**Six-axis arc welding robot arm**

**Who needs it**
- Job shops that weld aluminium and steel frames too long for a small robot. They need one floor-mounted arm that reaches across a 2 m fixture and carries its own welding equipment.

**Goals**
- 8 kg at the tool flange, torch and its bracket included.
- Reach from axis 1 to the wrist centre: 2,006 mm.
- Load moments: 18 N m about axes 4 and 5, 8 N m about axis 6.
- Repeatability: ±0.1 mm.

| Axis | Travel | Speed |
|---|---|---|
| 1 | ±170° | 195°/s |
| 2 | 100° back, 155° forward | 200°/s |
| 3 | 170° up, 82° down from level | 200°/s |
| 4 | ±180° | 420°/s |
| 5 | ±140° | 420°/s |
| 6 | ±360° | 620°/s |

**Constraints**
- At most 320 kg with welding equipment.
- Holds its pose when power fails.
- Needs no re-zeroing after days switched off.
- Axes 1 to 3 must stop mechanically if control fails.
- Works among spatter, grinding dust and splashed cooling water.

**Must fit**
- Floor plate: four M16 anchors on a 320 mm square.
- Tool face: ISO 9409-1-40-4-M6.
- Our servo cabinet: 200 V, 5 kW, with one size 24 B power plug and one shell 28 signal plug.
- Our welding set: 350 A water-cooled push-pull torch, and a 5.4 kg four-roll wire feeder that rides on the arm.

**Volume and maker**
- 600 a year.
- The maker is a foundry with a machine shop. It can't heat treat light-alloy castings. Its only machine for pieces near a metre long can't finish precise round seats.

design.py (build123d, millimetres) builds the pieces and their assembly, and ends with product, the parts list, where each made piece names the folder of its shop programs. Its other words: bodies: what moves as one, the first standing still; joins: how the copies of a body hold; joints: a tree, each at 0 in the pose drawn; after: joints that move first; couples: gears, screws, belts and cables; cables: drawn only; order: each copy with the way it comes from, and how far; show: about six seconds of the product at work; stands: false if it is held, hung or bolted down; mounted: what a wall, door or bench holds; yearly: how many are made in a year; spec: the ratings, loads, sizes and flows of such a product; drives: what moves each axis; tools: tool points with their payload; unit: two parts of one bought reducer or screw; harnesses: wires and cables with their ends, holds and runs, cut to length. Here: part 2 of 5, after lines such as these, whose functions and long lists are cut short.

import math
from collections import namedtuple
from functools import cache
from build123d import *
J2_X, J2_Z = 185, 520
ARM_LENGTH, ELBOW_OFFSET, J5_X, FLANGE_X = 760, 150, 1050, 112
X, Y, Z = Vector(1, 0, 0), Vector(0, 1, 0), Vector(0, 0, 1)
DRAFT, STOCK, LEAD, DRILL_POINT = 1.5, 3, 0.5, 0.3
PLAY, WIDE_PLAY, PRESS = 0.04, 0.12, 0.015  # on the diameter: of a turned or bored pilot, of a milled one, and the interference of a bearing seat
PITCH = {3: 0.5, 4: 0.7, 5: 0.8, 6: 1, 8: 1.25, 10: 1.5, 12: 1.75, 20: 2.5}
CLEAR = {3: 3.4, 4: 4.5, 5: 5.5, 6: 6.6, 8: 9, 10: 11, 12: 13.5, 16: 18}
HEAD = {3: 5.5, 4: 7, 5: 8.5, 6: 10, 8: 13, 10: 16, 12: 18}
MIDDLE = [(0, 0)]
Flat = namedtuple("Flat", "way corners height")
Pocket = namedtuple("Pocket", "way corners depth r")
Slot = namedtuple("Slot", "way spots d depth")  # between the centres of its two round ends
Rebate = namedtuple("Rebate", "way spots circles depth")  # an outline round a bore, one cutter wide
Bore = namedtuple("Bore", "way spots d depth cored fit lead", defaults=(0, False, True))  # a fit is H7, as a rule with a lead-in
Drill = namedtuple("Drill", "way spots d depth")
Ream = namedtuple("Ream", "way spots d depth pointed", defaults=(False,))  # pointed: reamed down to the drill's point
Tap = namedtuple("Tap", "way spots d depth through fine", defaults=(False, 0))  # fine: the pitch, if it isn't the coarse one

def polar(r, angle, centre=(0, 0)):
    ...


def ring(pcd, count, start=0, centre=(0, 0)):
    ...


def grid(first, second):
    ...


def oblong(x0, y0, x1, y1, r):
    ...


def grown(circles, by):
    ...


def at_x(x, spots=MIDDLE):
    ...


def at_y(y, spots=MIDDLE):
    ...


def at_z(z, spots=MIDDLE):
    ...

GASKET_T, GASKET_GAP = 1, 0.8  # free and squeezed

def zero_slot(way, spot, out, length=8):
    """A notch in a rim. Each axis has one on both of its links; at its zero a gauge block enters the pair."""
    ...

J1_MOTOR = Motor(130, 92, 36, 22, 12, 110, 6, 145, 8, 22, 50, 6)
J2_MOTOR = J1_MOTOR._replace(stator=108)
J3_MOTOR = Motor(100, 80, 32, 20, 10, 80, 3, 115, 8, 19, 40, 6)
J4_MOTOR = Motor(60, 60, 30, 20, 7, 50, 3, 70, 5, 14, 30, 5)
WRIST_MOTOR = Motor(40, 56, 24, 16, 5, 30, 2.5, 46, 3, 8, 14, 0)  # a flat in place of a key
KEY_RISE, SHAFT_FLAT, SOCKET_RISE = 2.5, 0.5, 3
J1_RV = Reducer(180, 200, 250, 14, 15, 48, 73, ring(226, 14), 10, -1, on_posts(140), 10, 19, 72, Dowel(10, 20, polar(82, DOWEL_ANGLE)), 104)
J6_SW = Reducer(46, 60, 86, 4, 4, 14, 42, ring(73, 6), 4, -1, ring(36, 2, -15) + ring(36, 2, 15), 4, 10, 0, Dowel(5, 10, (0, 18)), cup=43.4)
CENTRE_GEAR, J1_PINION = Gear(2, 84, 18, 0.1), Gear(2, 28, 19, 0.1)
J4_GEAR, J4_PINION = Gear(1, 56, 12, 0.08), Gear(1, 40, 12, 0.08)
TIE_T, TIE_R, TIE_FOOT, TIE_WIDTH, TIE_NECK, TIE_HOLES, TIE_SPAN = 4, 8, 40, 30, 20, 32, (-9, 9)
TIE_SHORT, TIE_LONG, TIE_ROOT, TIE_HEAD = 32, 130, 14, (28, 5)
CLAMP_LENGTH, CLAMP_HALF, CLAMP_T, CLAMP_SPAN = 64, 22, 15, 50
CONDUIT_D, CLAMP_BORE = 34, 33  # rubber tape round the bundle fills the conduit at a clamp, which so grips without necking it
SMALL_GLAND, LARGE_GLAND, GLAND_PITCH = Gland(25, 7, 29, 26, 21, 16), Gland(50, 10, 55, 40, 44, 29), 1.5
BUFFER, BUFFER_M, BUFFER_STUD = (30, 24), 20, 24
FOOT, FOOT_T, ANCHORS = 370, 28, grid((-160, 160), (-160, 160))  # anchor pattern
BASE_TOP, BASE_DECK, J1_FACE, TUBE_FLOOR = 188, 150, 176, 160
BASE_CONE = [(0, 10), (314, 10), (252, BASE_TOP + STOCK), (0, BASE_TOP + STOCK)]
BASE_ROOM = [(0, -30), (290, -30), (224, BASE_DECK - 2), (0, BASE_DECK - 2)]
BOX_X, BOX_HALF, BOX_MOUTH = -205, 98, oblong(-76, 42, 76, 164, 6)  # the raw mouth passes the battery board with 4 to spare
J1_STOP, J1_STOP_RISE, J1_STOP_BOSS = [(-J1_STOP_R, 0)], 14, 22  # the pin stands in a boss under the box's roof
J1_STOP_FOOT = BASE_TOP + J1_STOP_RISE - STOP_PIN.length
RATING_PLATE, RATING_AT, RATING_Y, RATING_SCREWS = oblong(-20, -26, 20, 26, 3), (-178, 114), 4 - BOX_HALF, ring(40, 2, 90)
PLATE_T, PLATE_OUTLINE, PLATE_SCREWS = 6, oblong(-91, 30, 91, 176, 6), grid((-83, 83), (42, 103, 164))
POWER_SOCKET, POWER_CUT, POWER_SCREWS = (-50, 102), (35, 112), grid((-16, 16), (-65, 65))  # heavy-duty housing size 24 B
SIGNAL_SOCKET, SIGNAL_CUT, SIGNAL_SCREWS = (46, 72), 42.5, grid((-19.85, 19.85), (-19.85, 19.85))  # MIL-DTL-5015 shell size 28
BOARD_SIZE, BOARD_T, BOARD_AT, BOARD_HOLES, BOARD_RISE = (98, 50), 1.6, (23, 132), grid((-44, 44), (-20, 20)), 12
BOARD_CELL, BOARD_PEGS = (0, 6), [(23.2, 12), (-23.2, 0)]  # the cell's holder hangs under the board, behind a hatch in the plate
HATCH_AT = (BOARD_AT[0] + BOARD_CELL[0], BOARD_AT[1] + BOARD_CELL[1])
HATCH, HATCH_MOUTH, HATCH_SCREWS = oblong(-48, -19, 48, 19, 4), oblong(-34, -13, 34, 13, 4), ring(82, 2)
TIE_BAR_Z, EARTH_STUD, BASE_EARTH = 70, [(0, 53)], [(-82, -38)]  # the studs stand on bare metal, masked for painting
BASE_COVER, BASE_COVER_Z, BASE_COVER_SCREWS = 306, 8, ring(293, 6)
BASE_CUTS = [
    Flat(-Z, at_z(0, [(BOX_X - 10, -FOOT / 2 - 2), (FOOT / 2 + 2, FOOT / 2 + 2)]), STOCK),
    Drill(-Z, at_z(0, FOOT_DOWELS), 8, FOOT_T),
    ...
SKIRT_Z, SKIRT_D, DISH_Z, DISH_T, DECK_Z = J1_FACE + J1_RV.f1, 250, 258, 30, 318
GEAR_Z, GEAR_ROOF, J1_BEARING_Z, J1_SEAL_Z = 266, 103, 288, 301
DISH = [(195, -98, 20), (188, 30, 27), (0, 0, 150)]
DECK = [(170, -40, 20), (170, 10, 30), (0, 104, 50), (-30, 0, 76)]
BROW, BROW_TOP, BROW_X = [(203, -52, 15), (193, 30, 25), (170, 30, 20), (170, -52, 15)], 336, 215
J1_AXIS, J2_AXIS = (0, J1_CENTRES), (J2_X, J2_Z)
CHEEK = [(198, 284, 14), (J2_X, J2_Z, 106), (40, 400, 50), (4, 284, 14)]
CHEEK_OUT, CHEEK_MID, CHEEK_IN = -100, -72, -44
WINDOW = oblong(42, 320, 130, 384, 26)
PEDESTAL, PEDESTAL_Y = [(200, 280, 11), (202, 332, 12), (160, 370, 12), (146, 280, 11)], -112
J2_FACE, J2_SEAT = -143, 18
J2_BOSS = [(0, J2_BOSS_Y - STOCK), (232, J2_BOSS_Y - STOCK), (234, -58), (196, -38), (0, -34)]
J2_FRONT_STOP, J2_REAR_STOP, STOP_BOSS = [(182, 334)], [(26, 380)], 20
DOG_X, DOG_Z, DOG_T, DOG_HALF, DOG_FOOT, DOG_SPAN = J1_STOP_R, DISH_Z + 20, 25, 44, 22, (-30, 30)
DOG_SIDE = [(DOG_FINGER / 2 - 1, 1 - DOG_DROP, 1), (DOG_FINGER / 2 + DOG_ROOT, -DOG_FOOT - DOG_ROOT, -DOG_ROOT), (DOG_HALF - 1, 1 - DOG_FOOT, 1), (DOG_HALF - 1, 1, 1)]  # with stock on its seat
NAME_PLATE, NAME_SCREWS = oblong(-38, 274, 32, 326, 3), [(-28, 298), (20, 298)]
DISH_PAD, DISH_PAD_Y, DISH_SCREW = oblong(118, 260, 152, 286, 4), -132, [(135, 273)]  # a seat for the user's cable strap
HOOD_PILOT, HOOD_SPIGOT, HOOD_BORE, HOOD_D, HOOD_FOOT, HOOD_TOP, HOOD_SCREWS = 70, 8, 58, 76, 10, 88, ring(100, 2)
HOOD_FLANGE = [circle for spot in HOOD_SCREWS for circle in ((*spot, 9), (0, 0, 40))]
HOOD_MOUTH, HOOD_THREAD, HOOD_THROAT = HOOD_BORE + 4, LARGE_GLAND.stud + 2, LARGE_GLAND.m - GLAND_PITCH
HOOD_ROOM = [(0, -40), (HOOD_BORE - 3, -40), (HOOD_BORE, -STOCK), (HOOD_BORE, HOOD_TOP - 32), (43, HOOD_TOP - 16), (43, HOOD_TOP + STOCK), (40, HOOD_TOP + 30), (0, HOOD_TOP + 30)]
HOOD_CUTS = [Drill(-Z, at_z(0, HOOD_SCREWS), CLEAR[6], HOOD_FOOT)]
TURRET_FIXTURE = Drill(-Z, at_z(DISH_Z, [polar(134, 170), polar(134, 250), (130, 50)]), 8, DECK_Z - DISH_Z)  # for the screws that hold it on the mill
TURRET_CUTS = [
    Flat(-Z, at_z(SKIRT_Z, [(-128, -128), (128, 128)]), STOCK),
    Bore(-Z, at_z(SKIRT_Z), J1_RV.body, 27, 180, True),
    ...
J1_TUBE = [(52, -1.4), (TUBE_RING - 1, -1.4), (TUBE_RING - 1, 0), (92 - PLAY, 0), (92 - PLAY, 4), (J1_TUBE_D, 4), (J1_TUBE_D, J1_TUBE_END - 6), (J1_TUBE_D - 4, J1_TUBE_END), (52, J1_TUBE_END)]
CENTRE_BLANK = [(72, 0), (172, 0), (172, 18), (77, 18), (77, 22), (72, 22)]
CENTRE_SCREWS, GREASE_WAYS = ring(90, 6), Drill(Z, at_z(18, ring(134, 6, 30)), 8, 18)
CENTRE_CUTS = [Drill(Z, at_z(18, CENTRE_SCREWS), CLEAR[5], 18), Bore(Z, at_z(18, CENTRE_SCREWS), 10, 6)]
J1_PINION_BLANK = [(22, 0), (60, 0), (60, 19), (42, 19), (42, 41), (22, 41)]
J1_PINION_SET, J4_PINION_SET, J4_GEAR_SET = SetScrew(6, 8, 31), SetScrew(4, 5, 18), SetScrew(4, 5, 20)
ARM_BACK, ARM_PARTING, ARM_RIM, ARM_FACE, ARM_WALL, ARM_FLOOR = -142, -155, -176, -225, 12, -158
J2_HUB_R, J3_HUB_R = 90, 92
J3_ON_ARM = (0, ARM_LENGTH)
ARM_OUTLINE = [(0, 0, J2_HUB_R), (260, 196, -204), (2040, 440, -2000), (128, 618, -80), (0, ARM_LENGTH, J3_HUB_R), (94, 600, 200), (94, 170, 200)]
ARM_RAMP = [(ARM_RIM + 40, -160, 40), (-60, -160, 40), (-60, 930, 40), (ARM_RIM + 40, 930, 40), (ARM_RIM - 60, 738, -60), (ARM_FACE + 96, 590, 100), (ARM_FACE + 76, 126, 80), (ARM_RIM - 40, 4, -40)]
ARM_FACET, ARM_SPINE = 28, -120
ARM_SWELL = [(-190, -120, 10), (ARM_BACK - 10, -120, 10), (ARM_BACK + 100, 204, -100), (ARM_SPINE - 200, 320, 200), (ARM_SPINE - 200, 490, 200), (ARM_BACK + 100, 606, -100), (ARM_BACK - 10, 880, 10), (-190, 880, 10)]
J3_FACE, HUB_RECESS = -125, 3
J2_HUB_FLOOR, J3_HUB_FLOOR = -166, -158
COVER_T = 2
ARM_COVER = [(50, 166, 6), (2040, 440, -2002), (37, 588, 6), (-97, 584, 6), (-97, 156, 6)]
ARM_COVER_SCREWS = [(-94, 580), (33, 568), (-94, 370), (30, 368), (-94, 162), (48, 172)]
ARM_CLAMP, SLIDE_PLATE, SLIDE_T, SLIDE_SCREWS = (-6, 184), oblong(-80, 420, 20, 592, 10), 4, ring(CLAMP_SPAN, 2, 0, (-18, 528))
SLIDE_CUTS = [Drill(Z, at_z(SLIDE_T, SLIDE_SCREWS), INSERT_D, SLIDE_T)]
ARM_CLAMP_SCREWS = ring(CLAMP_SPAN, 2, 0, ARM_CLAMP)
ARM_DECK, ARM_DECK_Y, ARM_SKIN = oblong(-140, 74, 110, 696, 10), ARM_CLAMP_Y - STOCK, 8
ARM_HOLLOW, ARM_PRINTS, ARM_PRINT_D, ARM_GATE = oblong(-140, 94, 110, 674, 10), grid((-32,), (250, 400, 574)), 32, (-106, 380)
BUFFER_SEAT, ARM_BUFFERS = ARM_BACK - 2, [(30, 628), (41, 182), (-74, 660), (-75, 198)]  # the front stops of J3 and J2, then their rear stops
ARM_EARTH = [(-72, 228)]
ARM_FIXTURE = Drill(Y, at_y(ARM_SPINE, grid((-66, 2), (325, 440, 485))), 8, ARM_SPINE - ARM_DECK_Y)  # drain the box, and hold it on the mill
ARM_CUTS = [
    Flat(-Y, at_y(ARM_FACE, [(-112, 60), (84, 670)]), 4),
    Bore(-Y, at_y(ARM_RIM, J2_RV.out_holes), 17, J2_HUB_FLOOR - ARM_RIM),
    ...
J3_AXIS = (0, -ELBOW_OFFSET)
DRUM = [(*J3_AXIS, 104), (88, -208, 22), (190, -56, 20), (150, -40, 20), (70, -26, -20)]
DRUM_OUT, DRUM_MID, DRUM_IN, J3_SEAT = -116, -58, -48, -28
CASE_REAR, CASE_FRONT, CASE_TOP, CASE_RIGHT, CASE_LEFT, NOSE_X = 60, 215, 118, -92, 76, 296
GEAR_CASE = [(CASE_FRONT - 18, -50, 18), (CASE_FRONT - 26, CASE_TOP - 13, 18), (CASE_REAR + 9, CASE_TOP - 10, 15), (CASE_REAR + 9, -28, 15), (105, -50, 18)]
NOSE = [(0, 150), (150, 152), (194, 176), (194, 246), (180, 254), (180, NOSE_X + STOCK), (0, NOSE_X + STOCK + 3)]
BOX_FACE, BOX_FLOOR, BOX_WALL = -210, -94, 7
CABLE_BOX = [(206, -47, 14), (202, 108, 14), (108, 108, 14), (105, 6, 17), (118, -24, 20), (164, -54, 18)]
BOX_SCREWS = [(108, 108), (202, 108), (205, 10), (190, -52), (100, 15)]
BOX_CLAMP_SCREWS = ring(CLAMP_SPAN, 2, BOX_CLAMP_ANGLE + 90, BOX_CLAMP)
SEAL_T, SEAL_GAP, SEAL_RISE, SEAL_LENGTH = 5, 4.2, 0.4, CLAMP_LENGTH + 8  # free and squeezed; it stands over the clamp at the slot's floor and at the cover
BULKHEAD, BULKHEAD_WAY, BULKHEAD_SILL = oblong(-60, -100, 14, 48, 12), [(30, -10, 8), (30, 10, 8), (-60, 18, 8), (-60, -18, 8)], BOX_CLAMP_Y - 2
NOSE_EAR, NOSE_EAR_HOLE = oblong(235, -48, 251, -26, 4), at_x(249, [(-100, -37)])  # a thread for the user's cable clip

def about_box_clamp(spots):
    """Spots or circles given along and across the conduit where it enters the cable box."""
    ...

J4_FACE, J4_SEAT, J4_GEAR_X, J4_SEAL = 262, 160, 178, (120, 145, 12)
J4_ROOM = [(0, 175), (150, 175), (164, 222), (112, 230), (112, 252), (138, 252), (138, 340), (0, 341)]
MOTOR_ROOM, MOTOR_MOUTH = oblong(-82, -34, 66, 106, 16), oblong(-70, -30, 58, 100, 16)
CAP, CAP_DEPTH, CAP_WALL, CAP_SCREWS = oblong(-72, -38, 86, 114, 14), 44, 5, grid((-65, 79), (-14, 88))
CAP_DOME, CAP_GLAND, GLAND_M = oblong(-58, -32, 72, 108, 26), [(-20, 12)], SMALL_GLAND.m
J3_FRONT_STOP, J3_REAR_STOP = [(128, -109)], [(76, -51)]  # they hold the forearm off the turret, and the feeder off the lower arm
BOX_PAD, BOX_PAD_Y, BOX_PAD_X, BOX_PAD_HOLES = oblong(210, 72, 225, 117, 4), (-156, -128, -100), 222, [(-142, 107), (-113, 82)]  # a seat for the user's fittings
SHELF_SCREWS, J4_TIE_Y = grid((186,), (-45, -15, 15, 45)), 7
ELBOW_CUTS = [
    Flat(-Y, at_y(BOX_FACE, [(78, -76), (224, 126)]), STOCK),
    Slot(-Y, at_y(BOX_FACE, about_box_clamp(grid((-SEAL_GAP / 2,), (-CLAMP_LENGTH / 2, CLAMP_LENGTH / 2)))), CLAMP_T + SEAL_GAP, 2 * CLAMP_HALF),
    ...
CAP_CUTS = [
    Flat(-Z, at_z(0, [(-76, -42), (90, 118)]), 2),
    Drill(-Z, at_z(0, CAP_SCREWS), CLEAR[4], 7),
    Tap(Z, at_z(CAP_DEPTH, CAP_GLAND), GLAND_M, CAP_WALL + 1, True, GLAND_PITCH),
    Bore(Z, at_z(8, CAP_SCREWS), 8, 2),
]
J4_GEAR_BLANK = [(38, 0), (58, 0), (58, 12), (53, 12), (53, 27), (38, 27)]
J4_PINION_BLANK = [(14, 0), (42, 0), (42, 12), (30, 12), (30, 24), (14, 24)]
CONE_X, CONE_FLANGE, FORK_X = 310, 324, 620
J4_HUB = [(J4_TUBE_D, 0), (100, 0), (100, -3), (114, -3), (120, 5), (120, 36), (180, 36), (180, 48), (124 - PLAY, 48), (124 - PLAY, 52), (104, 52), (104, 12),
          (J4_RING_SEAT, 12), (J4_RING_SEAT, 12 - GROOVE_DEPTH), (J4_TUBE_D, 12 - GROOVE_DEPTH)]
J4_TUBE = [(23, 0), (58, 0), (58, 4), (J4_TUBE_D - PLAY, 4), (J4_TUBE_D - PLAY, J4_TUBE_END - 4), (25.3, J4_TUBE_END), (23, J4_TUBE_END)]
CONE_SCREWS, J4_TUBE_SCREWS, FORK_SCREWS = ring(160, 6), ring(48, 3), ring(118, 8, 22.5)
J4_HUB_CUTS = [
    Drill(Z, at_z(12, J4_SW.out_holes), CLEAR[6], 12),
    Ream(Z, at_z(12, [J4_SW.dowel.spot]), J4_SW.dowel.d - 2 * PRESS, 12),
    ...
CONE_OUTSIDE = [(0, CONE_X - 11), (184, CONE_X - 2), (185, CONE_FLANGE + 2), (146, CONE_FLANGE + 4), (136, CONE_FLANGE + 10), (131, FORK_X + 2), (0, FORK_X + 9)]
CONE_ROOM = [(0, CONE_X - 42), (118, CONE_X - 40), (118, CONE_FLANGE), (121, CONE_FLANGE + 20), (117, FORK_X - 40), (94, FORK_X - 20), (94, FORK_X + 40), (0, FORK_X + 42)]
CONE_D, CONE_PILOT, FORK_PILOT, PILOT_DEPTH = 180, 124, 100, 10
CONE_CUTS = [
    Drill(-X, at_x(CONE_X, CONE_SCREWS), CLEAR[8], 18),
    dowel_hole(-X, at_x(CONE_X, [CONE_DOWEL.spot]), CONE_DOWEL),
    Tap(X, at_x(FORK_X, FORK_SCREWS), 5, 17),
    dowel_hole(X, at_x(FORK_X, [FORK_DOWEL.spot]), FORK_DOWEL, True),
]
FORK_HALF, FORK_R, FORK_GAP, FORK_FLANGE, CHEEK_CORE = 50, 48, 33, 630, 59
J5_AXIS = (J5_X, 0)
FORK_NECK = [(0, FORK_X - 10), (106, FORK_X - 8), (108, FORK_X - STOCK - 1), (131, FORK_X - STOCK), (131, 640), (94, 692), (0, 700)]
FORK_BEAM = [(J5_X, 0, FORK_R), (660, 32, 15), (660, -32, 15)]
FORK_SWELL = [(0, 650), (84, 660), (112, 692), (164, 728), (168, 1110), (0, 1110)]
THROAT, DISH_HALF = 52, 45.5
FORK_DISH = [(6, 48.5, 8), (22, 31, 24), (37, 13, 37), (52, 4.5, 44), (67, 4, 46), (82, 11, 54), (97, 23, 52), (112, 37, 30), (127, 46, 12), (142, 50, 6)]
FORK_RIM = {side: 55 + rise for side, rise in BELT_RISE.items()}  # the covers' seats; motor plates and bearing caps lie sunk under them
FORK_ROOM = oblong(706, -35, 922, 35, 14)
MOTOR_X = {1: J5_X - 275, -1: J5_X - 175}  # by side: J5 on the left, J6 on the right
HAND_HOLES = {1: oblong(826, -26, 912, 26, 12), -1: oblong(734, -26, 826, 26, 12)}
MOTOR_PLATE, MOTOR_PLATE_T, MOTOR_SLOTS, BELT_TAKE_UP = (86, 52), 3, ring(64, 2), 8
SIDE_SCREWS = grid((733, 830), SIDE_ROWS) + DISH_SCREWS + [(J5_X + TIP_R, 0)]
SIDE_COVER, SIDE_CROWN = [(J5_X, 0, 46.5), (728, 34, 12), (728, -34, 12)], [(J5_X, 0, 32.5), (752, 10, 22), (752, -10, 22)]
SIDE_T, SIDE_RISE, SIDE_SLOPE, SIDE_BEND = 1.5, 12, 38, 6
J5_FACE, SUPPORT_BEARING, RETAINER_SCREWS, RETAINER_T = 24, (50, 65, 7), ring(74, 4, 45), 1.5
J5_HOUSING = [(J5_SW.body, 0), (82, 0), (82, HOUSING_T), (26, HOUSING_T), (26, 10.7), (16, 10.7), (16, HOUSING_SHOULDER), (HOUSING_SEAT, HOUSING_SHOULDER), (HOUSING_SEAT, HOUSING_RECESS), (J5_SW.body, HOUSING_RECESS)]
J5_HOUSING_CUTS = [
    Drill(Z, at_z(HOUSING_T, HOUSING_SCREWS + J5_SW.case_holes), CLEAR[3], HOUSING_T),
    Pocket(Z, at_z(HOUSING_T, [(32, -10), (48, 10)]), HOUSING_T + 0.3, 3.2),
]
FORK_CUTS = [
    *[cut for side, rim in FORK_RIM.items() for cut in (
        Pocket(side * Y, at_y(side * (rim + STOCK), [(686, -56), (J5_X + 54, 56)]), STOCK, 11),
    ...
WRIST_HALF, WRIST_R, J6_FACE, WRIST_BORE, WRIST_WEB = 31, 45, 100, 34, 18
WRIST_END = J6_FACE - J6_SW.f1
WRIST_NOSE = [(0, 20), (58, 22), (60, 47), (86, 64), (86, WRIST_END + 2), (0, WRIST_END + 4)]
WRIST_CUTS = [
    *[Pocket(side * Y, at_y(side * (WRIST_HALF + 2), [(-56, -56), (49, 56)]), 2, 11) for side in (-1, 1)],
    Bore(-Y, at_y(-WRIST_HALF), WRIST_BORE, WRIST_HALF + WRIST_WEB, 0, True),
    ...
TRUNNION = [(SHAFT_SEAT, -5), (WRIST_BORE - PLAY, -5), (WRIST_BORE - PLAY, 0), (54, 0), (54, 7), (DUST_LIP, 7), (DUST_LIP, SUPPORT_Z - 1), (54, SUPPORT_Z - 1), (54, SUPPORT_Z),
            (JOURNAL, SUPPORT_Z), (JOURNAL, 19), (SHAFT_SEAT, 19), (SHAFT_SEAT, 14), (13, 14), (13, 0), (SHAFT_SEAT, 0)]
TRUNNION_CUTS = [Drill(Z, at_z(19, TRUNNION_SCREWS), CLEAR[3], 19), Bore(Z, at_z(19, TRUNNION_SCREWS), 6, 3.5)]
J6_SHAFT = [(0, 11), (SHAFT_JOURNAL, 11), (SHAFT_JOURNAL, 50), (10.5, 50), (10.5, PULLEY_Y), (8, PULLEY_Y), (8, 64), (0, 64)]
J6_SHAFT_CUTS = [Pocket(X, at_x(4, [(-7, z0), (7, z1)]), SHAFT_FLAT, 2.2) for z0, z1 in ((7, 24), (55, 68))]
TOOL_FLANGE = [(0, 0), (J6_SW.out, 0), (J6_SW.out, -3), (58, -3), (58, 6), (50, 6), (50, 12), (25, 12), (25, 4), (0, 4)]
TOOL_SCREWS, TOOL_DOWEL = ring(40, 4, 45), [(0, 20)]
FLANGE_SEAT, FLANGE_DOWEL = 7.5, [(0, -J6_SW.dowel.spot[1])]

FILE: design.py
TOOL_FLANGE_CUTS = [
    Bore(Z, at_z(12, J6_SW.out_holes), HEAD[4] + 0.5, 12 - FLANGE_SEAT),
    Drill(Z, at_z(FLANGE_SEAT, J6_SW.out_holes), CLEAR[4], FLANGE_SEAT),
    Ream(Z, at_z(12, FLANGE_DOWEL), J6_SW.dowel.d - 2 * PRESS, 12),
    Tap(Z, at_z(12, TOOL_SCREWS), 6, 15, True),
    Ream(Z, at_z(12, TOOL_DOWEL), 6, 6),
    zero_slot(Z, (0, -30, 6), -Y, 4),
]

# ---------------------------------------------------------------- welding equipment
TORCH_OFFSET, LINK_T, LINK_END, LINK_R, INSULATOR_T = 100, 20, 62, 30, 3
LINK = [(0, 0, LINK_R), (LINK_R - 3, LINK_END - 3, 3), (3 - LINK_R, LINK_END - 3, 3)]
LINK_PILOT, LEG_Y, LEG_END = (25 - PLAY, 4), LINK_END - 14, 84
# The head lies on the bracket's leg over an insulator. A round and a diamond pin of ceramic place it; four screws in bushes draw it on, with 3.5 N m each
HEAD_SCREWS, HEAD_THREAD, HEAD_DOWELS, HEAD_DOWEL = grid((-19, 19), (34, 73)), 15, grid((0,), (10, 73)), (8, 20)
HEAD_DOWEL_DEPTH = (HEAD_DOWEL[1] - INSULATOR_T) / 2
BUSH_D, TORCH_BUSH, TORCH_COLLAR, BUSH_COLLAR = 8, 16, (20, 3), (12, 1.5)  # the bushes keep the screws from bridging the insulators
LINK_CUTS = [
    Drill(-Z, at_z(0, TOOL_SCREWS), CLEAR[6], LINK_T),
    Ream(-Z, at_z(0, TOOL_DOWEL), 6 - 2 * PRESS, 7),
    Pocket(Z, at_z(LEG_END, [(-LINK_R - 12, -LINK_R - 4), (LINK_R + 12, LEG_Y)]), LEG_END - LINK_T, 11),
    Bore(Z, at_z(LINK_T, TOOL_SCREWS), 11, 7),
    Drill(Y, at_y(LINK_END, HEAD_SCREWS), BUSH_D + 0.3, LINK_END - LEG_Y),
    Ream(Y, at_y(LINK_END, HEAD_DOWELS), HEAD_DOWEL[0] - PRESS, HEAD_DOWEL_DEPTH),
]
SHELF_T, SHELF_R, SHELF_TILT = 5, 10, 30
SHELF_START, SHELF_FOOT, SHELF_RISER, SHELF_DEPTH = 200, 25.7, 35.7, 80  # straight lengths between the bends
SHELF_BEND_END, SHELF_FRONT = 4, 7  # the upper bend's end and the shelf's front edge, behind the feeder's origin
SHELF_HALF, SHELF_REACH, SHELF_CORNER, WING_DEPTH = 60, 215, 30, 56  # the wing is cut back to pass the lower arm at the rear stop
FEEDER_SCREWS = [(-64, -128), (-56, 48), (-20, -128), (-20, 48)]  # from the feeder's origin
FEEDER_FOOT, FEEDER_BUSH = oblong(-78, -139, -8, 57, 6), 8  # the feeder stands on an insulator, and its screws in bushes


# ================================================================ modelling helpers
def seat(spot, way, x_dir=None):
    """The place whose z axis stands on spot and points along way."""
    return Plane(spot, x_dir=x_dir or (Y if abs(way.X) > 0.8 else X), z_dir=way).location


def seats(way, spots):
    return [seat(spot, way) for spot in spots]


def outline(circles):
    """The face inside a string laid round the circles."""
    if len(circles) == 1:
        x, y, r = circles[0]
        return Face(Wire.make_circle(r, Plane((x, y, 0))))
    spans = []
    for (x0, y0, r0), (x1, y1, r1) in zip(circles, circles[1:] + circles[:1]):
        out = math.degrees(math.atan2(y1 - y0, x1 - x0) - math.acos((r0 - r1) / math.hypot(x1 - x0, y1 - y0)))
        spans.append((polar(r0, out, (x0, y0)), polar(r1, out, (x1, y1)), polar(1, out + 90)))
    edges = []
    for (start, end, heading), following in zip(spans, spans[1:] + spans[:1]):
        edges += [Edge.make_line(start, end), Edge.make_tangent_arc(end, heading, following[0])]
    return Face(Wire(edges))


def pad(axis, circles, start, end, draft=0, edge=0):
    """An outline extruded along an axis from start to end; it narrows by draft, and its far edge is rounded."""
    plane = Plane.YZ.offset(start) if axis == X else Plane.XZ.offset(-start) if axis == Y else Plane.XY.offset(start)
    way = axis * math.copysign(1, end - start)
    face = plane * outline(circles)
    with BuildPart() as part:
        extrude(face if face.normal_at().dot(way) > 0 else -face, abs(end - start))
        if draft:
            walls = [f for f in part.faces() if abs(f.normal_at().dot(way)) < 0.5]
            add(part.solid().draft(walls, Plane(axis * start, z_dir=way), draft), mode=Mode.REPLACE)
        if edge:
            fillet(part.faces().sort_by(Axis((0, 0, 0), way))[-1].edges(), edge)
    return part.part


def two_sided(axis, circles, low, parting, high, edge, draft=DRAFT):
    """A cast body that is drafted both ways from its parting."""
    with BuildPart() as part:
        add(pad(axis, circles, parting, low, draft, edge))
        add(pad(axis, circles, parting, high, draft, edge))
    return part.part


def broken(profile, lead=LEAD):
    """A turned profile with a chamfer on each outer corner."""
    points = [Vector(d / 2, z) for d, z in profile]
    out = []
    for before, here, after in zip(points[-1:] + points, points, points[1:] + points[:1]):
        if here.X > 0 and (here - before).cross(after - here).Z > 0:
            out += [here + (before - here).normalized() * lead, here + (after - here).normalized() * lead]
        else:
            out.append(here)
    return [(2 * p.X, p.Y) for p in out]


def revolved(profile, axis=Z, centre=(0, 0, 0), blend=0):
    """A turned profile about an axis; blend rounds all its corners."""
    with BuildPart() as part:
        with BuildSketch(Plane.XZ) as section:
            Polygon(*[(d / 2, z) for d, z in profile], align=None)
            if blend:
                fillet([v for v in section.vertices() if v.X > 0], blend)
        revolve(axis=Axis.Z)
    return seat(centre, axis, -Z if axis == X else None) * part.part


def sleeve(bore, d, start, end):
    return revolved([(bore, start), (d, start), (d, end), (bore, end)])


def block(corner, other):
    low, high = zip(*[sorted(pair) for pair in zip(corner, other)])
    return Solid.make_box(*(Vector(high) - Vector(low)), Plane(low))


def machine(cuts):
    """Takes the machined features out of the part that is being built."""
    for cut in cuts:
        if isinstance(cut, Flat):
            add(block(cut.corners[0], cut.corners[1] + cut.way * (cut.height + 0.5)), mode=Mode.SUBTRACT)
        elif isinstance(cut, Pocket):
            room = block(cut.corners[0] - cut.way * cut.depth, cut.corners[1] + cut.way)
            add(room.fillet(cut.r, room.edges().filter_by(Axis((0, 0, 0), cut.way))), mode=Mode.SUBTRACT)
        elif isinstance(cut, Slot):
            start, end = cut.spots
            room = pad(Z, [(x, 0, cut.d / 2) for x in (0, (end - start).length)], -cut.depth, 1)
            add(seat(start, cut.way, end - start) * room, mode=Mode.SUBTRACT)
        else:
            room = pad(Z, cut.circles, -cut.depth, 1) if isinstance(cut, Rebate) else revolved(hole_profile(cut))
            with Locations(*seats(cut.way, cut.spots)):
                add(room, mode=Mode.SUBTRACT)


def pilot_drill(ream):
    return round(ream.d - 0.3, 1)


def pitch_of(tap):
    return tap.fine or PITCH[tap.d]


def hole_profile(cut):
    floor, mouth = [(0, -cut.depth), (cut.d, -cut.depth)], [(cut.d, 0), (0, 0)]
    if isinstance(cut, Tap) and not cut.through:
        drilled, core = cut.depth + 2 * pitch_of(cut), cut.d - pitch_of(cut)
        floor = [(0, -drilled), (core, -drilled), (core, -cut.depth), (cut.d, -cut.depth)]
    if isinstance(cut, Ream):
        floor = [(0, -cut.depth - 1), (pilot_drill(cut), -cut.depth - 1), (pilot_drill(cut), -cut.depth), (cut.d, -cut.depth)]
    if isinstance(cut, Ream) and cut.pointed:
        floor = [(0, -cut.depth - DRILL_POINT * cut.d), (cut.d, -cut.depth)]
    if isinstance(cut, Ream) or isinstance(cut, Bore) and cut.fit and cut.lead:
        mouth = [(cut.d, -LEAD), (cut.d + 2 * LEAD, 0), (0, 0)]
    return floor + mouth


def gear_face(gear):
    """Involute teeth of 20 degrees with rounded roots; a tooth lies on x."""
    pitch_r, pressure = gear.module * gear.teeth / 2, math.radians(20)
    base_r, root_r, tip_r = pitch_r * math.cos(pressure), pitch_r - 1.25 * gear.module, pitch_r + gear.module
    form_r = math.hypot(base_r, pitch_r * math.sin(pressure) - gear.module / math.sin(pressure))

    def half(r):
        roll = math.acos(base_r / r)
        return math.degrees((math.pi * gear.module / 2 - gear.backlash) / (2 * pitch_r) + math.tan(pressure) - pressure - math.tan(roll) + roll)

    edges, step = [], 360 / gear.teeth
    for k in range(gear.teeth):
        rising, falling = ([polar(r, k * step + side * half(r)) for r in (form_r, pitch_r, tip_r)] for side in (-1, 1))
        edges += [
            Edge.make_three_point_arc(*rising),
            Edge.make_three_point_arc(rising[2], polar(tip_r, k * step), falling[2]),
            Edge.make_three_point_arc(*falling[::-1]),
            Edge.make_three_point_arc(falling[0], polar(root_r, (k + 0.5) * step), polar(form_r, (k + 1) * step - half(form_r))),
        ]
    return Face(Wire(edges))


def square(centre, side, r):
    return oblong(centre[0] - side / 2, centre[1] - side / 2, centre[0] + side / 2, centre[1] + side / 2, r)


# ================================================================ castings
@cache
def base_outside():
    with BuildPart() as part:
        add(revolved(BASE_CONE))
        add(pad(Z, oblong(BOX_X - 5.5, -BOX_HALF, -20, BOX_HALF, 10), -STOCK, BASE_TOP + STOCK, 1.1))
        fillet(part.edges(Select.NEW), 12)
        add(pad(Z, square((0, 0), FOOT, 25), -STOCK, FOOT_T, DRAFT, 4))
        fillet(part.edges(Select.NEW), 6)
        add(pad(Z, [(0, 0, J1_RV.out / 2 - STOCK)], BASE_TOP + STOCK, J1_FACE + STOCK, 3, 3), mode=Mode.SUBTRACT)
    return part.part


@cache
def base_room():
    with BuildPart() as part:
        add(revolved(BASE_ROOM, blend=10))
        add(pad(X, BOX_MOUTH, BOX_X - 30, -96, edge=5))
        add(pad(Z, [(*J1_STOP[0], J1_STOP_BOSS)], BASE_TOP, J1_STOP_FOOT, DRAFT, 4), mode=Mode.SUBTRACT)
        add(sleeve(0, 60, BASE_DECK - 10, J1_FACE + STOCK))
    return part.part


def make_base():
    with BuildPart() as base:
        add(base_outside())
        add(base_room(), mode=Mode.SUBTRACT)
        machine(BASE_CUTS)
    return base.part


@cache
def turret_outside():
    with BuildPart() as part:
        # shoulder boss, seat of the J2 motor and cheek
        add(revolved(J2_BOSS, Y, (J2_X, 0, J2_Z), blend=3))
        add(pad(Y, square(J2_AXIS, J2_MOTOR.square + 8, 16), -50, J2_SEAT + STOCK, DRAFT))
        fillet(part.edges(Select.NEW), 5)
        add(two_sided(Y, CHEEK, CHEEK_OUT, CHEEK_MID, CHEEK_IN, 8))
        fillet(part.edges(Select.NEW), 8)
        # dish and gear case
        add(pad(Z, DISH, DISH_Z, DISH_Z + DISH_T, 3, 10))
        fillet(part.edges(Select.NEW), 8)
        add(pad(Z, DECK, DISH_Z, DECK_Z - 2, 3, 8))
        add(pad(Z, [(0, 0, GEAR_ROOF)], DISH_Z, J1_BEARING_Z + 9, 3, 8))
        add(pad(Z, [(0, 0, SKIRT_D / 2 + 1)], DISH_Z, SKIRT_Z - STOCK, DRAFT))
        add(pad(Z, BROW, DISH_Z, BROW_TOP, DRAFT, 6))
        # seats of the J1 motor and of the cable hood
        add(pad(Z, square(J1_AXIS, J1_MOTOR.square + 6, 14), DECK_Z + STOCK, DECK_Z - 24, DRAFT, 8))
        add(pad(Z, oblong(-61, -17, 61, 70, 6), DECK_Z - 10, DECK_Z + STOCK, 3))
        add(pad(Y, PEDESTAL, CHEEK_MID, PEDESTAL_Y, 3, 6))
        add(pad(Y, DISH_PAD, PEDESTAL_Y, DISH_PAD_Y - 2, DRAFT, 2))
        add(pad(Y, [(*J2_REAR_STOP[0], STOP_BOSS)], CHEEK_MID, PEDESTAL_Y, DRAFT, 4))
        add(pad(Y, WINDOW, CHEEK_OUT - 2, CHEEK_IN + 2), mode=Mode.SUBTRACT)
    return part.part


@cache
def turret_rooms():
    """The gear rooms of J1 and J2"""
    with BuildPart() as gear_room:
        add(revolved([(0, SKIRT_Z - 30), (178, SKIRT_Z - 30), (182, SKIRT_Z - STOCK), (182, J1_BEARING_Z - 1), (66, J1_BEARING_Z - 1), (66, DECK_Z + 8), (0, DECK_Z + 8)], blend=2))
        add(pad(Z, [(*J1_AXIS, 33)], DECK_Z + 8, GEAR_Z - 2, edge=1.5))
    shoulder_room = revolved([(0, -112), (180, -112), (178, -64), (116, -64), (108, -6), (46, -4), (46, 28), (0, 28)], Y, (J2_X, 0, J2_Z), blend=3)
    return gear_room.part, shoulder_room


def make_turret():
    with BuildPart() as turret:
        add(turret_outside())
        add(turret_rooms(), mode=Mode.SUBTRACT)
        machine([TURRET_FIXTURE, *TURRET_CUTS])
    return turret.part


@cache
def hood_outside():
    with BuildPart() as part:
        add(two_sided(Z, HOOD_FLANGE, -STOCK, 0, HOOD_FOOT + 2, 0, 2))
        add(pad(Z, [(0, 0, HOOD_D / 2)], -STOCK, HOOD_TOP + STOCK, DRAFT, 6))
        add(pad(Z, [(0, 0, HOOD_D / 2)], -STOCK, -HOOD_SPIGOT - STOCK, 2))
    return part.part


def make_cable_hood():
    pilot, thread_end = HOOD_PILOT - PLAY, HOOD_TOP - HOOD_THREAD
    with BuildPart() as hood:
        add(hood_outside())
        add(revolved(HOOD_ROOM), mode=Mode.SUBTRACT)
        # turned: the spigot, both sides of the flange, and the top with its thread
        turned = [(HOOD_MOUTH, -HOOD_SPIGOT), (pilot, -HOOD_SPIGOT), (pilot, 0), (130, 0), (130, HOOD_FOOT), (HOOD_D + 2, HOOD_FOOT), (HOOD_D + 2, HOOD_TOP),
                  (LARGE_GLAND.m, HOOD_TOP), (LARGE_GLAND.m, thread_end), (HOOD_THROAT, thread_end), (HOOD_THROAT, 0), (HOOD_MOUTH, 0)]
        add(revolved(broken(turned)), mode=Mode.INTERSECT)
        machine(HOOD_CUTS)
    return hood.part


def arm_back(wall=0, skin=0):
    with BuildPart() as back:
        add(pad(Y, grown(ARM_OUTLINE, -wall), ARM_PARTING, ARM_SPINE + 1, ARM_FACET))
        add(pad(X, grown(ARM_SWELL, -skin), -150, 150), mode=Mode.INTERSECT)
    return back.part


@cache
def arm_outside():
    with BuildPart() as channel:
        add(pad(Y, grown(ARM_OUTLINE, -ARM_WALL), ARM_FACE - 6, ARM_FLOOR, DRAFT, 5))
        add(pad(Y, ARM_DECK, ARM_PARTING, ARM_DECK_Y, 10, 3), mode=Mode.SUBTRACT)
        for x, z in ARM_COVER_SCREWS:
            add(pad(Y, [(x, z, 10)], ARM_PARTING, ARM_FACE - 8, DRAFT), mode=Mode.SUBTRACT)
        add(pad(Y, [(0, 0, 80)], ARM_PARTING, J2_HUB_FLOOR - 2, 10, 3), mode=Mode.SUBTRACT)
        add(pad(Y, [(*J3_ON_ARM, 64)], ARM_PARTING, J3_HUB_FLOOR - 2, 10, 2), mode=Mode.SUBTRACT)
    with BuildPart() as part:
        add(pad(Y, ARM_OUTLINE, ARM_PARTING, ARM_FACE - 5, DRAFT))
        add(arm_back())
        add(pad(Y, [(0, 0, J2_HUB_R - 0.5)], ARM_PARTING, J2_FACE + HUB_RECESS + STOCK, DRAFT))
        add(pad(Y, [(*J3_ON_ARM, J3_HUB_R - 0.5)], ARM_PARTING, J3_FACE + HUB_RECESS + STOCK, DRAFT))
        for x, z in ARM_BUFFERS:
            add(pad(Y, [(x, z, BUFFER[0] / 2 + 0.5)], ARM_PARTING, ARM_BACK, DRAFT))
        add(channel.part, mode=Mode.SUBTRACT)
        add(pad(X, ARM_RAMP, -150, 150), mode=Mode.INTERSECT)
    return part.part


@cache
def arm_room():
    """The inside of the box, round the posts for stops, clamps and earth stud, with the core's prints through the deck"""
    with BuildPart() as room:
        add(pad(Y, grown(ARM_OUTLINE, -ARM_WALL), ARM_PARTING, ARM_DECK_Y + ARM_SKIN, DRAFT, 4))
        add(arm_back(ARM_WALL, ARM_SKIN))
        add(pad(Y, ARM_HOLLOW, ARM_DECK_Y, ARM_SPINE, DRAFT), mode=Mode.INTERSECT)
        for spots, r in ((ARM_BUFFERS, 21), (ARM_CLAMP_SCREWS + ARM_EARTH, 8)):
            for x, z in spots:
                add(pad(Y, [(x, z, r)], ARM_SPINE, ARM_DECK_Y, DRAFT), mode=Mode.SUBTRACT)
        for x, z in ARM_PRINTS:
            add(pad(Y, [(x, z, ARM_PRINT_D / 2)], ARM_DECK_Y + ARM_SKIN, ARM_DECK_Y - 30, 2))
    return room.part


def make_lower_arm():
    with BuildPart() as arm:
        add(arm_outside())
        add(arm_room(), mode=Mode.SUBTRACT)
        machine([ARM_FIXTURE, *ARM_CUTS])
    return arm.part


@cache
def elbow_outside():
    with BuildPart() as well:
        add(pad(Y, grown(CABLE_BOX, -BOX_WALL - 2), BOX_FACE - STOCK, BOX_FLOOR, 1.1, 2))
        for x, z in BOX_SCREWS:
            add(pad(Y, [(x, z, 10)], BOX_FLOOR + 1, BOX_FACE - 5, 1.1), mode=Mode.SUBTRACT)
        add(pad(Y, about_box_clamp(grown(BULKHEAD, 2)), BOX_FLOOR + 1, BOX_FACE - 5, 1.1), mode=Mode.SUBTRACT)
        add(pad(Y, about_box_clamp(BULKHEAD_WAY), BOX_FACE - STOCK, BULKHEAD_SILL, 1.1, 5))
    with BuildPart() as part:
        add(two_sided(Y, GEAR_CASE, CASE_RIGHT, 0, CASE_LEFT, 10))
        add(revolved(NOSE, X, blend=3))
        fillet(part.edges(Select.NEW), 6)
        add(pad(Y, DRUM, DRUM_MID, DRUM_OUT, DRAFT, 4))
        add(pad(Y, DRUM, DRUM_MID, DRUM_IN, DRAFT, 6))
        add(pad(Y, [(*J3_REAR_STOP[0], STOP_BOSS - 2)], DRUM_MID, DRUM_OUT, DRAFT, 3))
        add(revolved([(0, -60), (196, -60), (164, -38), (0, -37)], Y, (0, 0, -ELBOW_OFFSET), blend=4))
        add(pad(Y, square(J3_AXIS, J3_MOTOR.square + 6, 14), DRUM_IN, J3_SEAT + STOCK, DRAFT))
        add(pad(Y, grown(CABLE_BOX, 2), 0, BOX_FACE - STOCK, 1.1))
        add(two_sided(Y, BOX_PAD, *BOX_PAD_Y, 2))
        add(pad(Y, NOSE_EAR, -70, NOSE_EAR_HOLE[0].Y - 9, DRAFT, 2))
        add(well.part, mode=Mode.SUBTRACT)
        add(revolved([(0, -120), (180, -120), (177, -89), (146, -89), (143, -56), (0, -56)], Y, (0, 0, -ELBOW_OFFSET), blend=3), mode=Mode.SUBTRACT)
    return part.part


@cache
def elbow_room():
    with BuildPart() as part:
        add(revolved(J4_ROOM, X, blend=3))
        add(two_sided(X, MOTOR_ROOM, 78, 110, J4_SEAT - STOCK, 6))
        add(pad(X, MOTOR_MOUTH, 20, 90))
        add(pad(X, [(0, 0, 13)], 150, 180))
        add(pad(Y, oblong(108, 20, 148, 84, 14), -70, BOX_FLOOR))
    return part.part


def make_elbow_housing():
    with BuildPart() as elbow:
        add(elbow_outside())
        add(elbow_room(), mode=Mode.SUBTRACT)
        machine(ELBOW_CUTS)
    return elbow.part


@cache
def cap_outside():
    with BuildPart() as part:
        add(pad(Z, CAP, -2, 7, 2, 1.5))
        add(pad(Z, CAP_DOME, 0, CAP_DEPTH, 6, 14))
        fillet(part.edges(Select.NEW), 2.5)
    return part.part


def cap_room():
    return pad(Z, grown(CAP_DOME, -CAP_WALL), -2, CAP_DEPTH - CAP_WALL, 6, 9)


def make_elbow_cap():
    with BuildPart() as cap:
        add(cap_outside())
        add(cap_room(), mode=Mode.SUBTRACT)
        machine(CAP_CUTS)
    return cap.part


def make_forearm_cone():
    rear, front = CONE_X + PILOT_DEPTH, FORK_X - PILOT_DEPTH
    with BuildPart() as cone:
        add(revolved(CONE_OUTSIDE, X, blend=2))
        add(revolved(CONE_ROOM, X, blend=4), mode=Mode.SUBTRACT)
        # turned: both ends with their pilots, the flange's rim and the screws' seat
        turned = [(CONE_PILOT, CONE_X), (CONE_D, CONE_X), (CONE_D, CONE_FLANGE), (144, CONE_FLANGE), (144, FORK_X), (FORK_PILOT, FORK_X), (FORK_PILOT, front), (80, front), (80, rear), (CONE_PILOT, rear)]
        add(revolved(broken(turned), X), mode=Mode.INTERSECT)
        machine(CONE_CUTS)
    return cone.part


@cache
def fork_outside():
    with BuildPart() as part:
        add(two_sided(Y, FORK_BEAM, -FORK_RIM[-1] - STOCK, 0, FORK_RIM[1] + STOCK, 3, 1.2))
        add(revolved(FORK_SWELL, X, blend=20), mode=Mode.INTERSECT)
        add(revolved(FORK_NECK, X, blend=2))
    return part.part

@cache
def fork_room():
    with BuildPart() as part:
        add(two_sided(Y, FORK_ROOM, -41, 0, 41, 8))
        add(revolved([(0, FORK_X - 52), (62, FORK_X - 50), (62, 634), (92, 644), (66, 690), (62, 724), (0, 724)], X, blend=4))
        for side, rim in FORK_RIM.items():
            floor = side * (FORK_HALF + STOCK)
            add(pad(Y, HAND_HOLES[side], side * 30, floor))
            add(pad(Y, oblong(MOTOR_X[side] - 24, -22, MOTOR_X[side] + 29, 22, 4), side * 30, floor))
            add(pad(Y, oblong(727, -28, 914, 28, 9), floor, side * (rim + STOCK)))
    return part.part


@cache
def fork_throat():
    """The gap between the cheeks, and the dishes above and below."""
    with BuildPart() as part:
        for side in (-1, 1):
            for back, floor, half_height in FORK_DISH:
                with BuildSketch(Plane((J5_X - back, 0, side * (floor + half_height)), side * Z, X)):
                    Ellipse(half_height, DISH_HALF)
            loft()
        add(pad(Z, oblong(J5_X - THROAT, -FORK_GAP, J5_X + 70, FORK_GAP, 5), -60, 60))
        add(pad(Y, [(*J5_AXIS, CHEEK_CORE / 2)], -FORK_RIM[-1] - STOCK, FORK_RIM[1] + STOCK))
    return part.part


def make_fork():
    with BuildPart() as fork:
        add(fork_outside())
        add(fork_room(), mode=Mode.SUBTRACT)
        add(fork_throat(), mode=Mode.SUBTRACT)
        spigot = [(0, FORK_X - 5), (FORK_PILOT - WIDE_PLAY, FORK_X - 5), (FORK_PILOT - WIDE_PLAY, FORK_X), (200, FORK_X), (200, 1200), (0, 1200)]
        add(revolved(broken(spigot), X), mode=Mode.INTERSECT)
        machine(FORK_CUTS)
    return fork.part


def side_form(skin=0):
    """What lies under a side cover's inner face, or, with the sheet's thickness, under its outer face."""
    shift = skin * math.tan(math.radians(90 - SIDE_SLOPE) / 2)
    with BuildPart() as form:
        add(pad(Z, grown(SIDE_COVER, 20), -20, skin))
        add(pad(Z, grown(SIDE_CROWN, shift), skin, SIDE_RISE + skin, SIDE_SLOPE, SIDE_BEND + skin))
        flange = form.faces().filter_by(Plane.XY).sort_by(Axis.Z)[1]
        fillet(flange.inner_wires()[0].edges(), SIDE_BEND - skin)
    return form.part


def make_side_cover():
    with BuildPart() as cover:
        add(flat_piece(SIDE_COVER, 2 * SIDE_RISE, (CLEAR[4], SIDE_SCREWS)))
        add(side_form(SIDE_T), mode=Mode.INTERSECT)
        add(side_form(), mode=Mode.SUBTRACT)
    return cover.part


@cache
def wrist_outside():
    with BuildPart() as part:
        add(two_sided(Y, [(0, 0, WRIST_R)], -WRIST_HALF - 2, 0, WRIST_HALF + 2, 4))
        add(revolved(WRIST_NOSE, X, blend=2))
    return part.part


@cache
def wrist_room():
    with BuildPart() as part:
        add(revolved([(0, -8), (31, -8), (31, 60), (54, 60), (54, WRIST_END + 40), (0, WRIST_END + 41)], X, blend=3))
        add(pad(Y, [(0, 0, 14.5)], 8, -WRIST_HALF - 20, DRAFT))
    return part.part


def make_wrist_body():
    with BuildPart() as wrist:
        add(wrist_outside())
        add(wrist_room(), mode=Mode.SUBTRACT)
        machine(WRIST_CUTS)
    return wrist.part


# ================================================================ turned and milled pieces
def turned_piece(profile, cuts=(), lead=LEAD):
    with BuildPart() as piece:
        add(revolved(broken(profile, lead)))
        machine(cuts)
    return piece.part


def flange_holes(spots):
    return [Drill(-Z, at_z(0, spots), CLEAR[4], 4)]


def make_j1_cable_tube():
    return turned_piece(J1_TUBE, flange_holes(J1_TUBE_SCREWS))


def make_j4_cable_tube():
    return turned_piece(J4_TUBE, flange_holes(J4_TUBE_SCREWS), 0.3)


def make_j4_hub():
    return turned_piece(J4_HUB, J4_HUB_CUTS)


def make_trunnion():
    return turned_piece(TRUNNION, TRUNNION_CUTS, 0.3)


def make_j5_housing():
    return turned_piece(J5_HOUSING, J5_HOUSING_CUTS, 0.3)


def make_j6_shaft():
    return turned_piece(J6_SHAFT, J6_SHAFT_CUTS, 0.3)


def make_tool_flange():
    return turned_piece(TOOL_FLANGE, TOOL_FLANGE_CUTS)


def set_screw_hole(blank, screw):
    hub_r = blank[-2][0] / 2
    return [Tap(X, at_x(hub_r, [(0, screw.z)]), screw.m, hub_r - blank[0][0] / 2 - KEY_RISE, True)]


def gear_wheel(gear, blank, cuts, key=0):
    (bore, _), (hub, length) = blank[0], blank[-2]
    with BuildPart() as wheel:
        extrude(gear_face(gear), gear.width, dir=Z)
        add(sleeve(0, bore + 4 * LEAD, 0, length), mode=Mode.SUBTRACT)
        add(revolved([(min(d, hub), z) for d, z in broken(blank) if d <= hub or z == 0]))
        if key:
            add(block((0, -key / 2, 0), (bore / 2 + KEY_RISE + 0.3, key / 2, length)), mode=Mode.SUBTRACT)
        machine(cuts)
    return wheel.part


def make_centre_gear():
    return gear_wheel(CENTRE_GEAR, CENTRE_BLANK, [GREASE_WAYS, *CENTRE_CUTS])


def make_j1_pinion():
    return gear_wheel(J1_PINION, J1_PINION_BLANK, set_screw_hole(J1_PINION_BLANK, J1_PINION_SET), J1_MOTOR.key)


def make_j4_gear():
    return gear_wheel(J4_GEAR, J4_GEAR_BLANK, set_screw_hole(J4_GEAR_BLANK, J4_GEAR_SET), J4_MOTOR.key)


def make_j4_pinion():
    return gear_wheel(J4_PINION, J4_PINION_BLANK, set_screw_hole(J4_PINION_BLANK, J4_PINION_SET), J4_MOTOR.key)


DOG_CUTS = [
    Flat(Y, at_y(0, [(-DOG_HALF - 1, -1), (DOG_HALF + 1, DOG_T + 1)]), 2),
    Drill(Y, at_y(0, grid(DOG_SPAN, (DOG_T / 2,))), CLEAR[12], DOG_FOOT),
]


def dog_blank():
    return pad(Z, DOG_SIDE + [(-x, y, r) for x, y, r in DOG_SIDE[::-1]], 0, DOG_T)


def make_stop_dog():
    with BuildPart() as dog:
        add(dog_blank())
        machine(DOG_CUTS)
    return dog.part


def make_torch_bracket():
    d, high = LINK_PILOT
    with BuildPart() as bracket:
        add(pad(Z, LINK, 0, LEG_END))
        add(revolved(broken([(0, -high), (d, -high), (d, high), (0, high)])))
        machine(LINK_CUTS)
    return bracket.part


CLAMP_CUTS = [Drill(Y, at_y(CLAMP_HALF, ring(CLAMP_SPAN, 2)), CLEAR[5], CLAMP_HALF)]


def make_clamp_half():
    with BuildPart() as half:
        with BuildSketch():
            Rectangle(CLAMP_LENGTH, CLAMP_HALF, align=(Align.CENTER, Align.MIN))
            Circle(CLAMP_BORE / 2, mode=Mode.SUBTRACT)
        extrude(amount=CLAMP_T / 2, both=True)
        machine(CLAMP_CUTS)
    return half.part


# ================================================================ sheet pieces and the board
def flat_piece(circles, thickness, *holes):
    """A blank with sets of holes, each (diameter, spots)."""
    with BuildPart() as piece:
        with BuildSketch():
            add(outline(circles))
            for d, spots in holes:
                with Locations(*spots):
                    Circle(d / 2, mode=Mode.SUBTRACT)
        extrude(amount=thickness)
    return piece.part


def shifted(spots, by):
    return [(x + by[0], y + by[1], *r) for x, y, *r in spots]


def gasket(outer, inner, m, spots):
    """A frame with an eye round each screw."""
    with BuildPart() as piece:
        with BuildSketch():
            add(outline(outer))
            add(outline(inner), mode=Mode.SUBTRACT)
            with Locations(*spots):
                Circle(m + 2.5)
                Circle(CLEAR[m] / 2, mode=Mode.SUBTRACT)
            add(outline(grown(outer, -0.5)), mode=Mode.INTERSECT)
        extrude(amount=GASKET_T)
    return piece.part


SOCKET_HOLES = shifted(POWER_SCREWS, POWER_SOCKET) + shifted(SIGNAL_SCREWS, SIGNAL_SOCKET)
BOARD_POSTS = shifted(BOARD_HOLES, BOARD_AT)
PLATE_CUTS = [Tap(Z, at_z(PLATE_T, spots), m, PLATE_T, True) for m, spots in ((3, BOARD_POSTS), (4, SOCKET_HOLES + shifted(HATCH_SCREWS, HATCH_AT)), (5, grid(TIE_SPAN, (TIE_BAR_Z + TIE_HOLES,)) + EARTH_STUD))]
MOTOR_PLATE_CUTS = [Tap(Z, at_z(MOTOR_PLATE_T, ring(WRIST_MOTOR.pcd, 4, 45)), WRIST_MOTOR.bolt, MOTOR_PLATE_T, True)]


def make_connector_plate(tapped=True):
    with BuildPart() as plate:
        add(flat_piece(PLATE_OUTLINE, PLATE_T, (CLEAR[5], PLATE_SCREWS), (SIGNAL_CUT, [SIGNAL_SOCKET])))
        with BuildSketch():
            add(outline(shifted(HATCH_MOUTH, HATCH_AT)))
            with Locations(POWER_SOCKET):
                RectangleRounded(*POWER_CUT, 3)
        extrude(amount=PLATE_T, mode=Mode.SUBTRACT)
        machine(PLATE_CUTS if tapped else [])
    return plate.part


def make_battery_board():
    with BuildPart() as board:
        with BuildSketch():
            Rectangle(*BOARD_SIZE)
            with Locations(*BOARD_HOLES):
                Circle(1.6, mode=Mode.SUBTRACT)
            with Locations(*BOARD_PEGS):
                Circle(1.3, mode=Mode.SUBTRACT)
        extrude(amount=BOARD_T)
    return board.part


def make_battery_hatch():
    return flat_piece(HATCH, COVER_T, (CLEAR[4], HATCH_SCREWS))


def make_base_cover():
    return flat_piece([(0, 0, BASE_COVER / 2)], COVER_T, (CLEAR[5], BASE_COVER_SCREWS))


def make_name_plate():
    return flat_piece(NAME_PLATE, COVER_T, (CLEAR[4], NAME_SCREWS))


def make_rating_plate():
    return flat_piece(RATING_PLATE, COVER_T, (CLEAR[3], RATING_SCREWS))


def make_arm_cover():
    return flat_piece(ARM_COVER, COVER_T, (CLEAR[5], ARM_COVER_SCREWS + ARM_CLAMP_SCREWS + SLIDE_SCREWS))


def make_slide_plate(drilled=True):
    with BuildPart() as plate:
        add(flat_piece(SLIDE_PLATE, SLIDE_T))
        machine(SLIDE_CUTS if drilled else [])
    return plate.part


def make_box_cover():
    return flat_piece(grown(CABLE_BOX, -2), COVER_T, (CLEAR[5], BOX_SCREWS + BOX_CLAMP_SCREWS))


def make_insulator():
    return flat_piece(oblong(-LINK_R - 2, -2, LINK_R + 2, LEG_END + 2, 2), INSULATOR_T, (BUSH_D + 0.3, HEAD_SCREWS + HEAD_DOWELS))


def make_feeder_insulator():
    return flat_piece(FEEDER_FOOT, INSULATOR_T, (BUSH_D + 0.3, FEEDER_SCREWS))


def make_motor_plate(tapped=True):
    with BuildPart() as plate:
        with BuildSketch():
            RectangleRounded(*MOTOR_PLATE, 5)
            Circle(WRIST_MOTOR.pilot / 2 + 0.15, mode=Mode.SUBTRACT)
            with Locations(*MOTOR_SLOTS):
                SlotCenterToCenter(BELT_TAKE_UP, CLEAR[4], mode=Mode.SUBTRACT)
        extrude(amount=MOTOR_PLATE_T)
        machine(MOTOR_PLATE_CUTS if tapped else [])
    return plate.part


def make_bearing_retainer():
    ears = [circle for angle in range(45, 360, 90) for circle in ((*polar(37, angle), 4.5), (*polar(10, angle + 45), 25))]
    return flat_piece(ears, RETAINER_T, (61, MIDDLE), (CLEAR[3], RETAINER_SCREWS))


def make_side_gasket():
    return gasket(SIDE_COVER, grown(SIDE_COVER, -5), 4, SIDE_SCREWS)


def make_plate_gasket():
    return gasket(PLATE_OUTLINE, BOX_MOUTH, 5, PLATE_SCREWS)


def make_hatch_gasket():
    return gasket(HATCH, HATCH_MOUTH, 4, HATCH_SCREWS)


def make_cap_gasket():
    return gasket(CAP, grown(CAP_DOME, -CAP_WALL), 4, CAP_SCREWS)


def make_box_gasket():
    """It runs over the conduit's clamp."""
    mouth = grown(CABLE_BOX[:3], -12) + about_box_clamp([(10, 60, 2), (10, -54, 2)])
    return gasket(CABLE_BOX, mouth, 5, BOX_SCREWS + BOX_CLAMP_SCREWS)


def make_conduit_seal():
    return flat_piece(oblong(-SEAL_LENGTH / 2, -CLAMP_HALF - SEAL_RISE, SEAL_LENGTH / 2, CLAMP_HALF + SEAL_RISE, 1), SEAL_T, (CONDUIT_D - 2, MIDDLE))


def folded(plane, legs, thickness, radius, width):
    """A bent strip, width to each side of plane; legs are (straight length, bend that follows, + to the left). It starts along x with its metal on the left."""
    here, heading, right, left = Vector(0, thickness / 2), 0, [], []
    for length, bend in legs:
        along, across = Vector(polar(1, heading)), Vector(polar(1, heading + 90))
        end = here + along * length
        centre = end + across * math.copysign(radius + thickness / 2, bend)
        for edges, shift in ((right, across * -thickness / 2), (left, across * thickness / 2)):
            edges.append(Edge.make_line(here + shift, end + shift))
            if bend:
                edges.append(Edge.make_tangent_arc(end + shift, along, centre + (end + shift - centre).rotate(Axis.Z, bend)))
        here, heading = centre + (end - centre).rotate(Axis.Z, bend), heading + bend
    ends = [Edge.make_line(right[0] @ 0, left[0] @ 0), Edge.make_line(right[-1] @ 1, left[-1] @ 1)]
    return Solid.extrude(plane.offset(-width) * Face(Wire(right + left + ends)), plane.z_dir * 2 * width)


def tie_piece(height):
    """An angle whose T-shaped finger takes a cable tie; the finger's outer face is x = 0."""
    with BuildPart() as bracket:
        add(folded(Plane((-TIE_FOOT, 0, 0), X, -Y), [(TIE_FOOT - TIE_R - TIE_T, 90), (height - TIE_R - TIE_T, 0)], TIE_T, TIE_R, TIE_WIDTH / 2))
        for side in (-1, 1):
            add(block((-TIE_T, side * TIE_NECK / 2, TIE_ROOT), (0, side * TIE_WIDTH, height - TIE_HEAD[1])), mode=Mode.SUBTRACT)
            add(block((-TIE_T, side * TIE_HEAD[0] / 2, TIE_ROOT), (0, side * TIE_WIDTH, height)), mode=Mode.SUBTRACT)
        machine([Drill(Z, at_z(TIE_T, grid((-TIE_HOLES,), TIE_SPAN)), CLEAR[5], TIE_T)])
    return bracket.part


def make_tie_bracket():
    return tie_piece(TIE_SHORT)


def make_tie_bar():
    return tie_piece(TIE_LONG)


def shelf_place():
    """The top of the shelf under the feeder's origin, in the bracket's frame."""
    rise = 90 - SHELF_TILT
    x, z = polar(SHELF_R + SHELF_T, 270 - rise, (-SHELF_FOOT, SHELF_T + SHELF_R))
    x, z = polar(SHELF_R, 180 + SHELF_TILT, polar(SHELF_RISER, 180 - rise, (x, z)))
    x, z = polar(SHELF_R + SHELF_T, 90 + SHELF_TILT, (x, z))
    return Pos(x, 0, z) * Rot(0, -SHELF_TILT, 0) * Pos(SHELF_BEND_END, 0, 0)


SHELF_LEGS = [(SHELF_FOOT, 90 - SHELF_TILT), (SHELF_RISER, -90), (SHELF_FRONT - SHELF_BEND_END, 0)]
SHELF = [(-SHELF_FRONT - 3, SHELF_HALF - 3, 3), (3 - SHELF_DEPTH, SHELF_HALF - 3, 3), (6 - SHELF_DEPTH, -133, 6), (-6 - WING_DEPTH, -145, -6), (10 - WING_DEPTH, 10 - SHELF_REACH, 10), (-SHELF_FRONT - SHELF_CORNER, SHELF_CORNER - SHELF_REACH, SHELF_CORNER)]
SHELF_CUTS = [Drill(Z, at_z(SHELF_T, [(x - SHELF_START, y) for x, y in SHELF_SCREWS]), CLEAR[8], SHELF_T)]


def make_feeder_bracket():
    with BuildPart() as bracket:
        add(folded(Plane((0, 0, 0), -X, Y), SHELF_LEGS, SHELF_T, SHELF_R, SHELF_HALF - 3))
        with Locations(shelf_place() * Pos(0, 0, -SHELF_T)):
            add(flat_piece(SHELF, SHELF_T, (CLEAR[6], FEEDER_SCREWS)))
        machine(SHELF_CUTS)
    return bracket.part


# ================================================================ bought: servo motors, shaft toward -z, sockets toward +x
def motor_sockets(m):
    """Where the power and the encoder socket lie along a motor."""
    return round(0.8 * m.stator), m.stator + m.brake + m.encoder / 2


def socket_boss(m, z, d):
    return pad(X, [(0, z, d / 2)], m.square / 2 - 3, m.square / 2 + (SOCKET_RISE if m.key else 1))


def motor_section(m):
    half, cut = m.square / 2 - 2, 0.29 * m.square
    return [(*polar(side * (half - cut), turn + 90, polar(half, turn)), 2) for turn in range(0, 360, 90) for side in (-1, 1)]


def make_motor_stator(m, eye=()):
    with BuildPart() as stator:
        add(pad(Z, square((0, 0), m.square, 0.07 * m.square), 0, m.stator))
        add(revolved(broken([(0, -m.pilot_h), (m.pilot - PLAY, -m.pilot_h), (m.pilot - PLAY, 2), (0, 2)])))
        flute = HEAD[m.bolt] / 2 + 0.4
        with PolarLocations(0, 4, 45):
            add(pad(Z, [(m.pcd / 2, 0, flute), (m.pcd, 0, flute + 0.3 * m.pcd)], m.flange, m.stator), mode=Mode.SUBTRACT)
        room = 0.52 * m.square
        add(revolved([(0, -m.pilot_h), (m.shaft + 3.1, -m.pilot_h), (m.shaft + 3.1, m.flange), (room, m.flange), (room, m.stator - 6), (m.shaft + 0.1, m.stator - 6), (m.shaft + 0.1, m.stator), (0, m.stator)]), mode=Mode.SUBTRACT)
        add(socket_boss(m, motor_sockets(m)[0], min(24, 0.3 * m.square)))
        machine([Drill(-Z, at_z(0, ring(m.pcd, 4, 45)), CLEAR[m.bolt], m.flange)])
        if eye:
            machine([Drill(-X, eye, 6, 10)])
    return stator.part
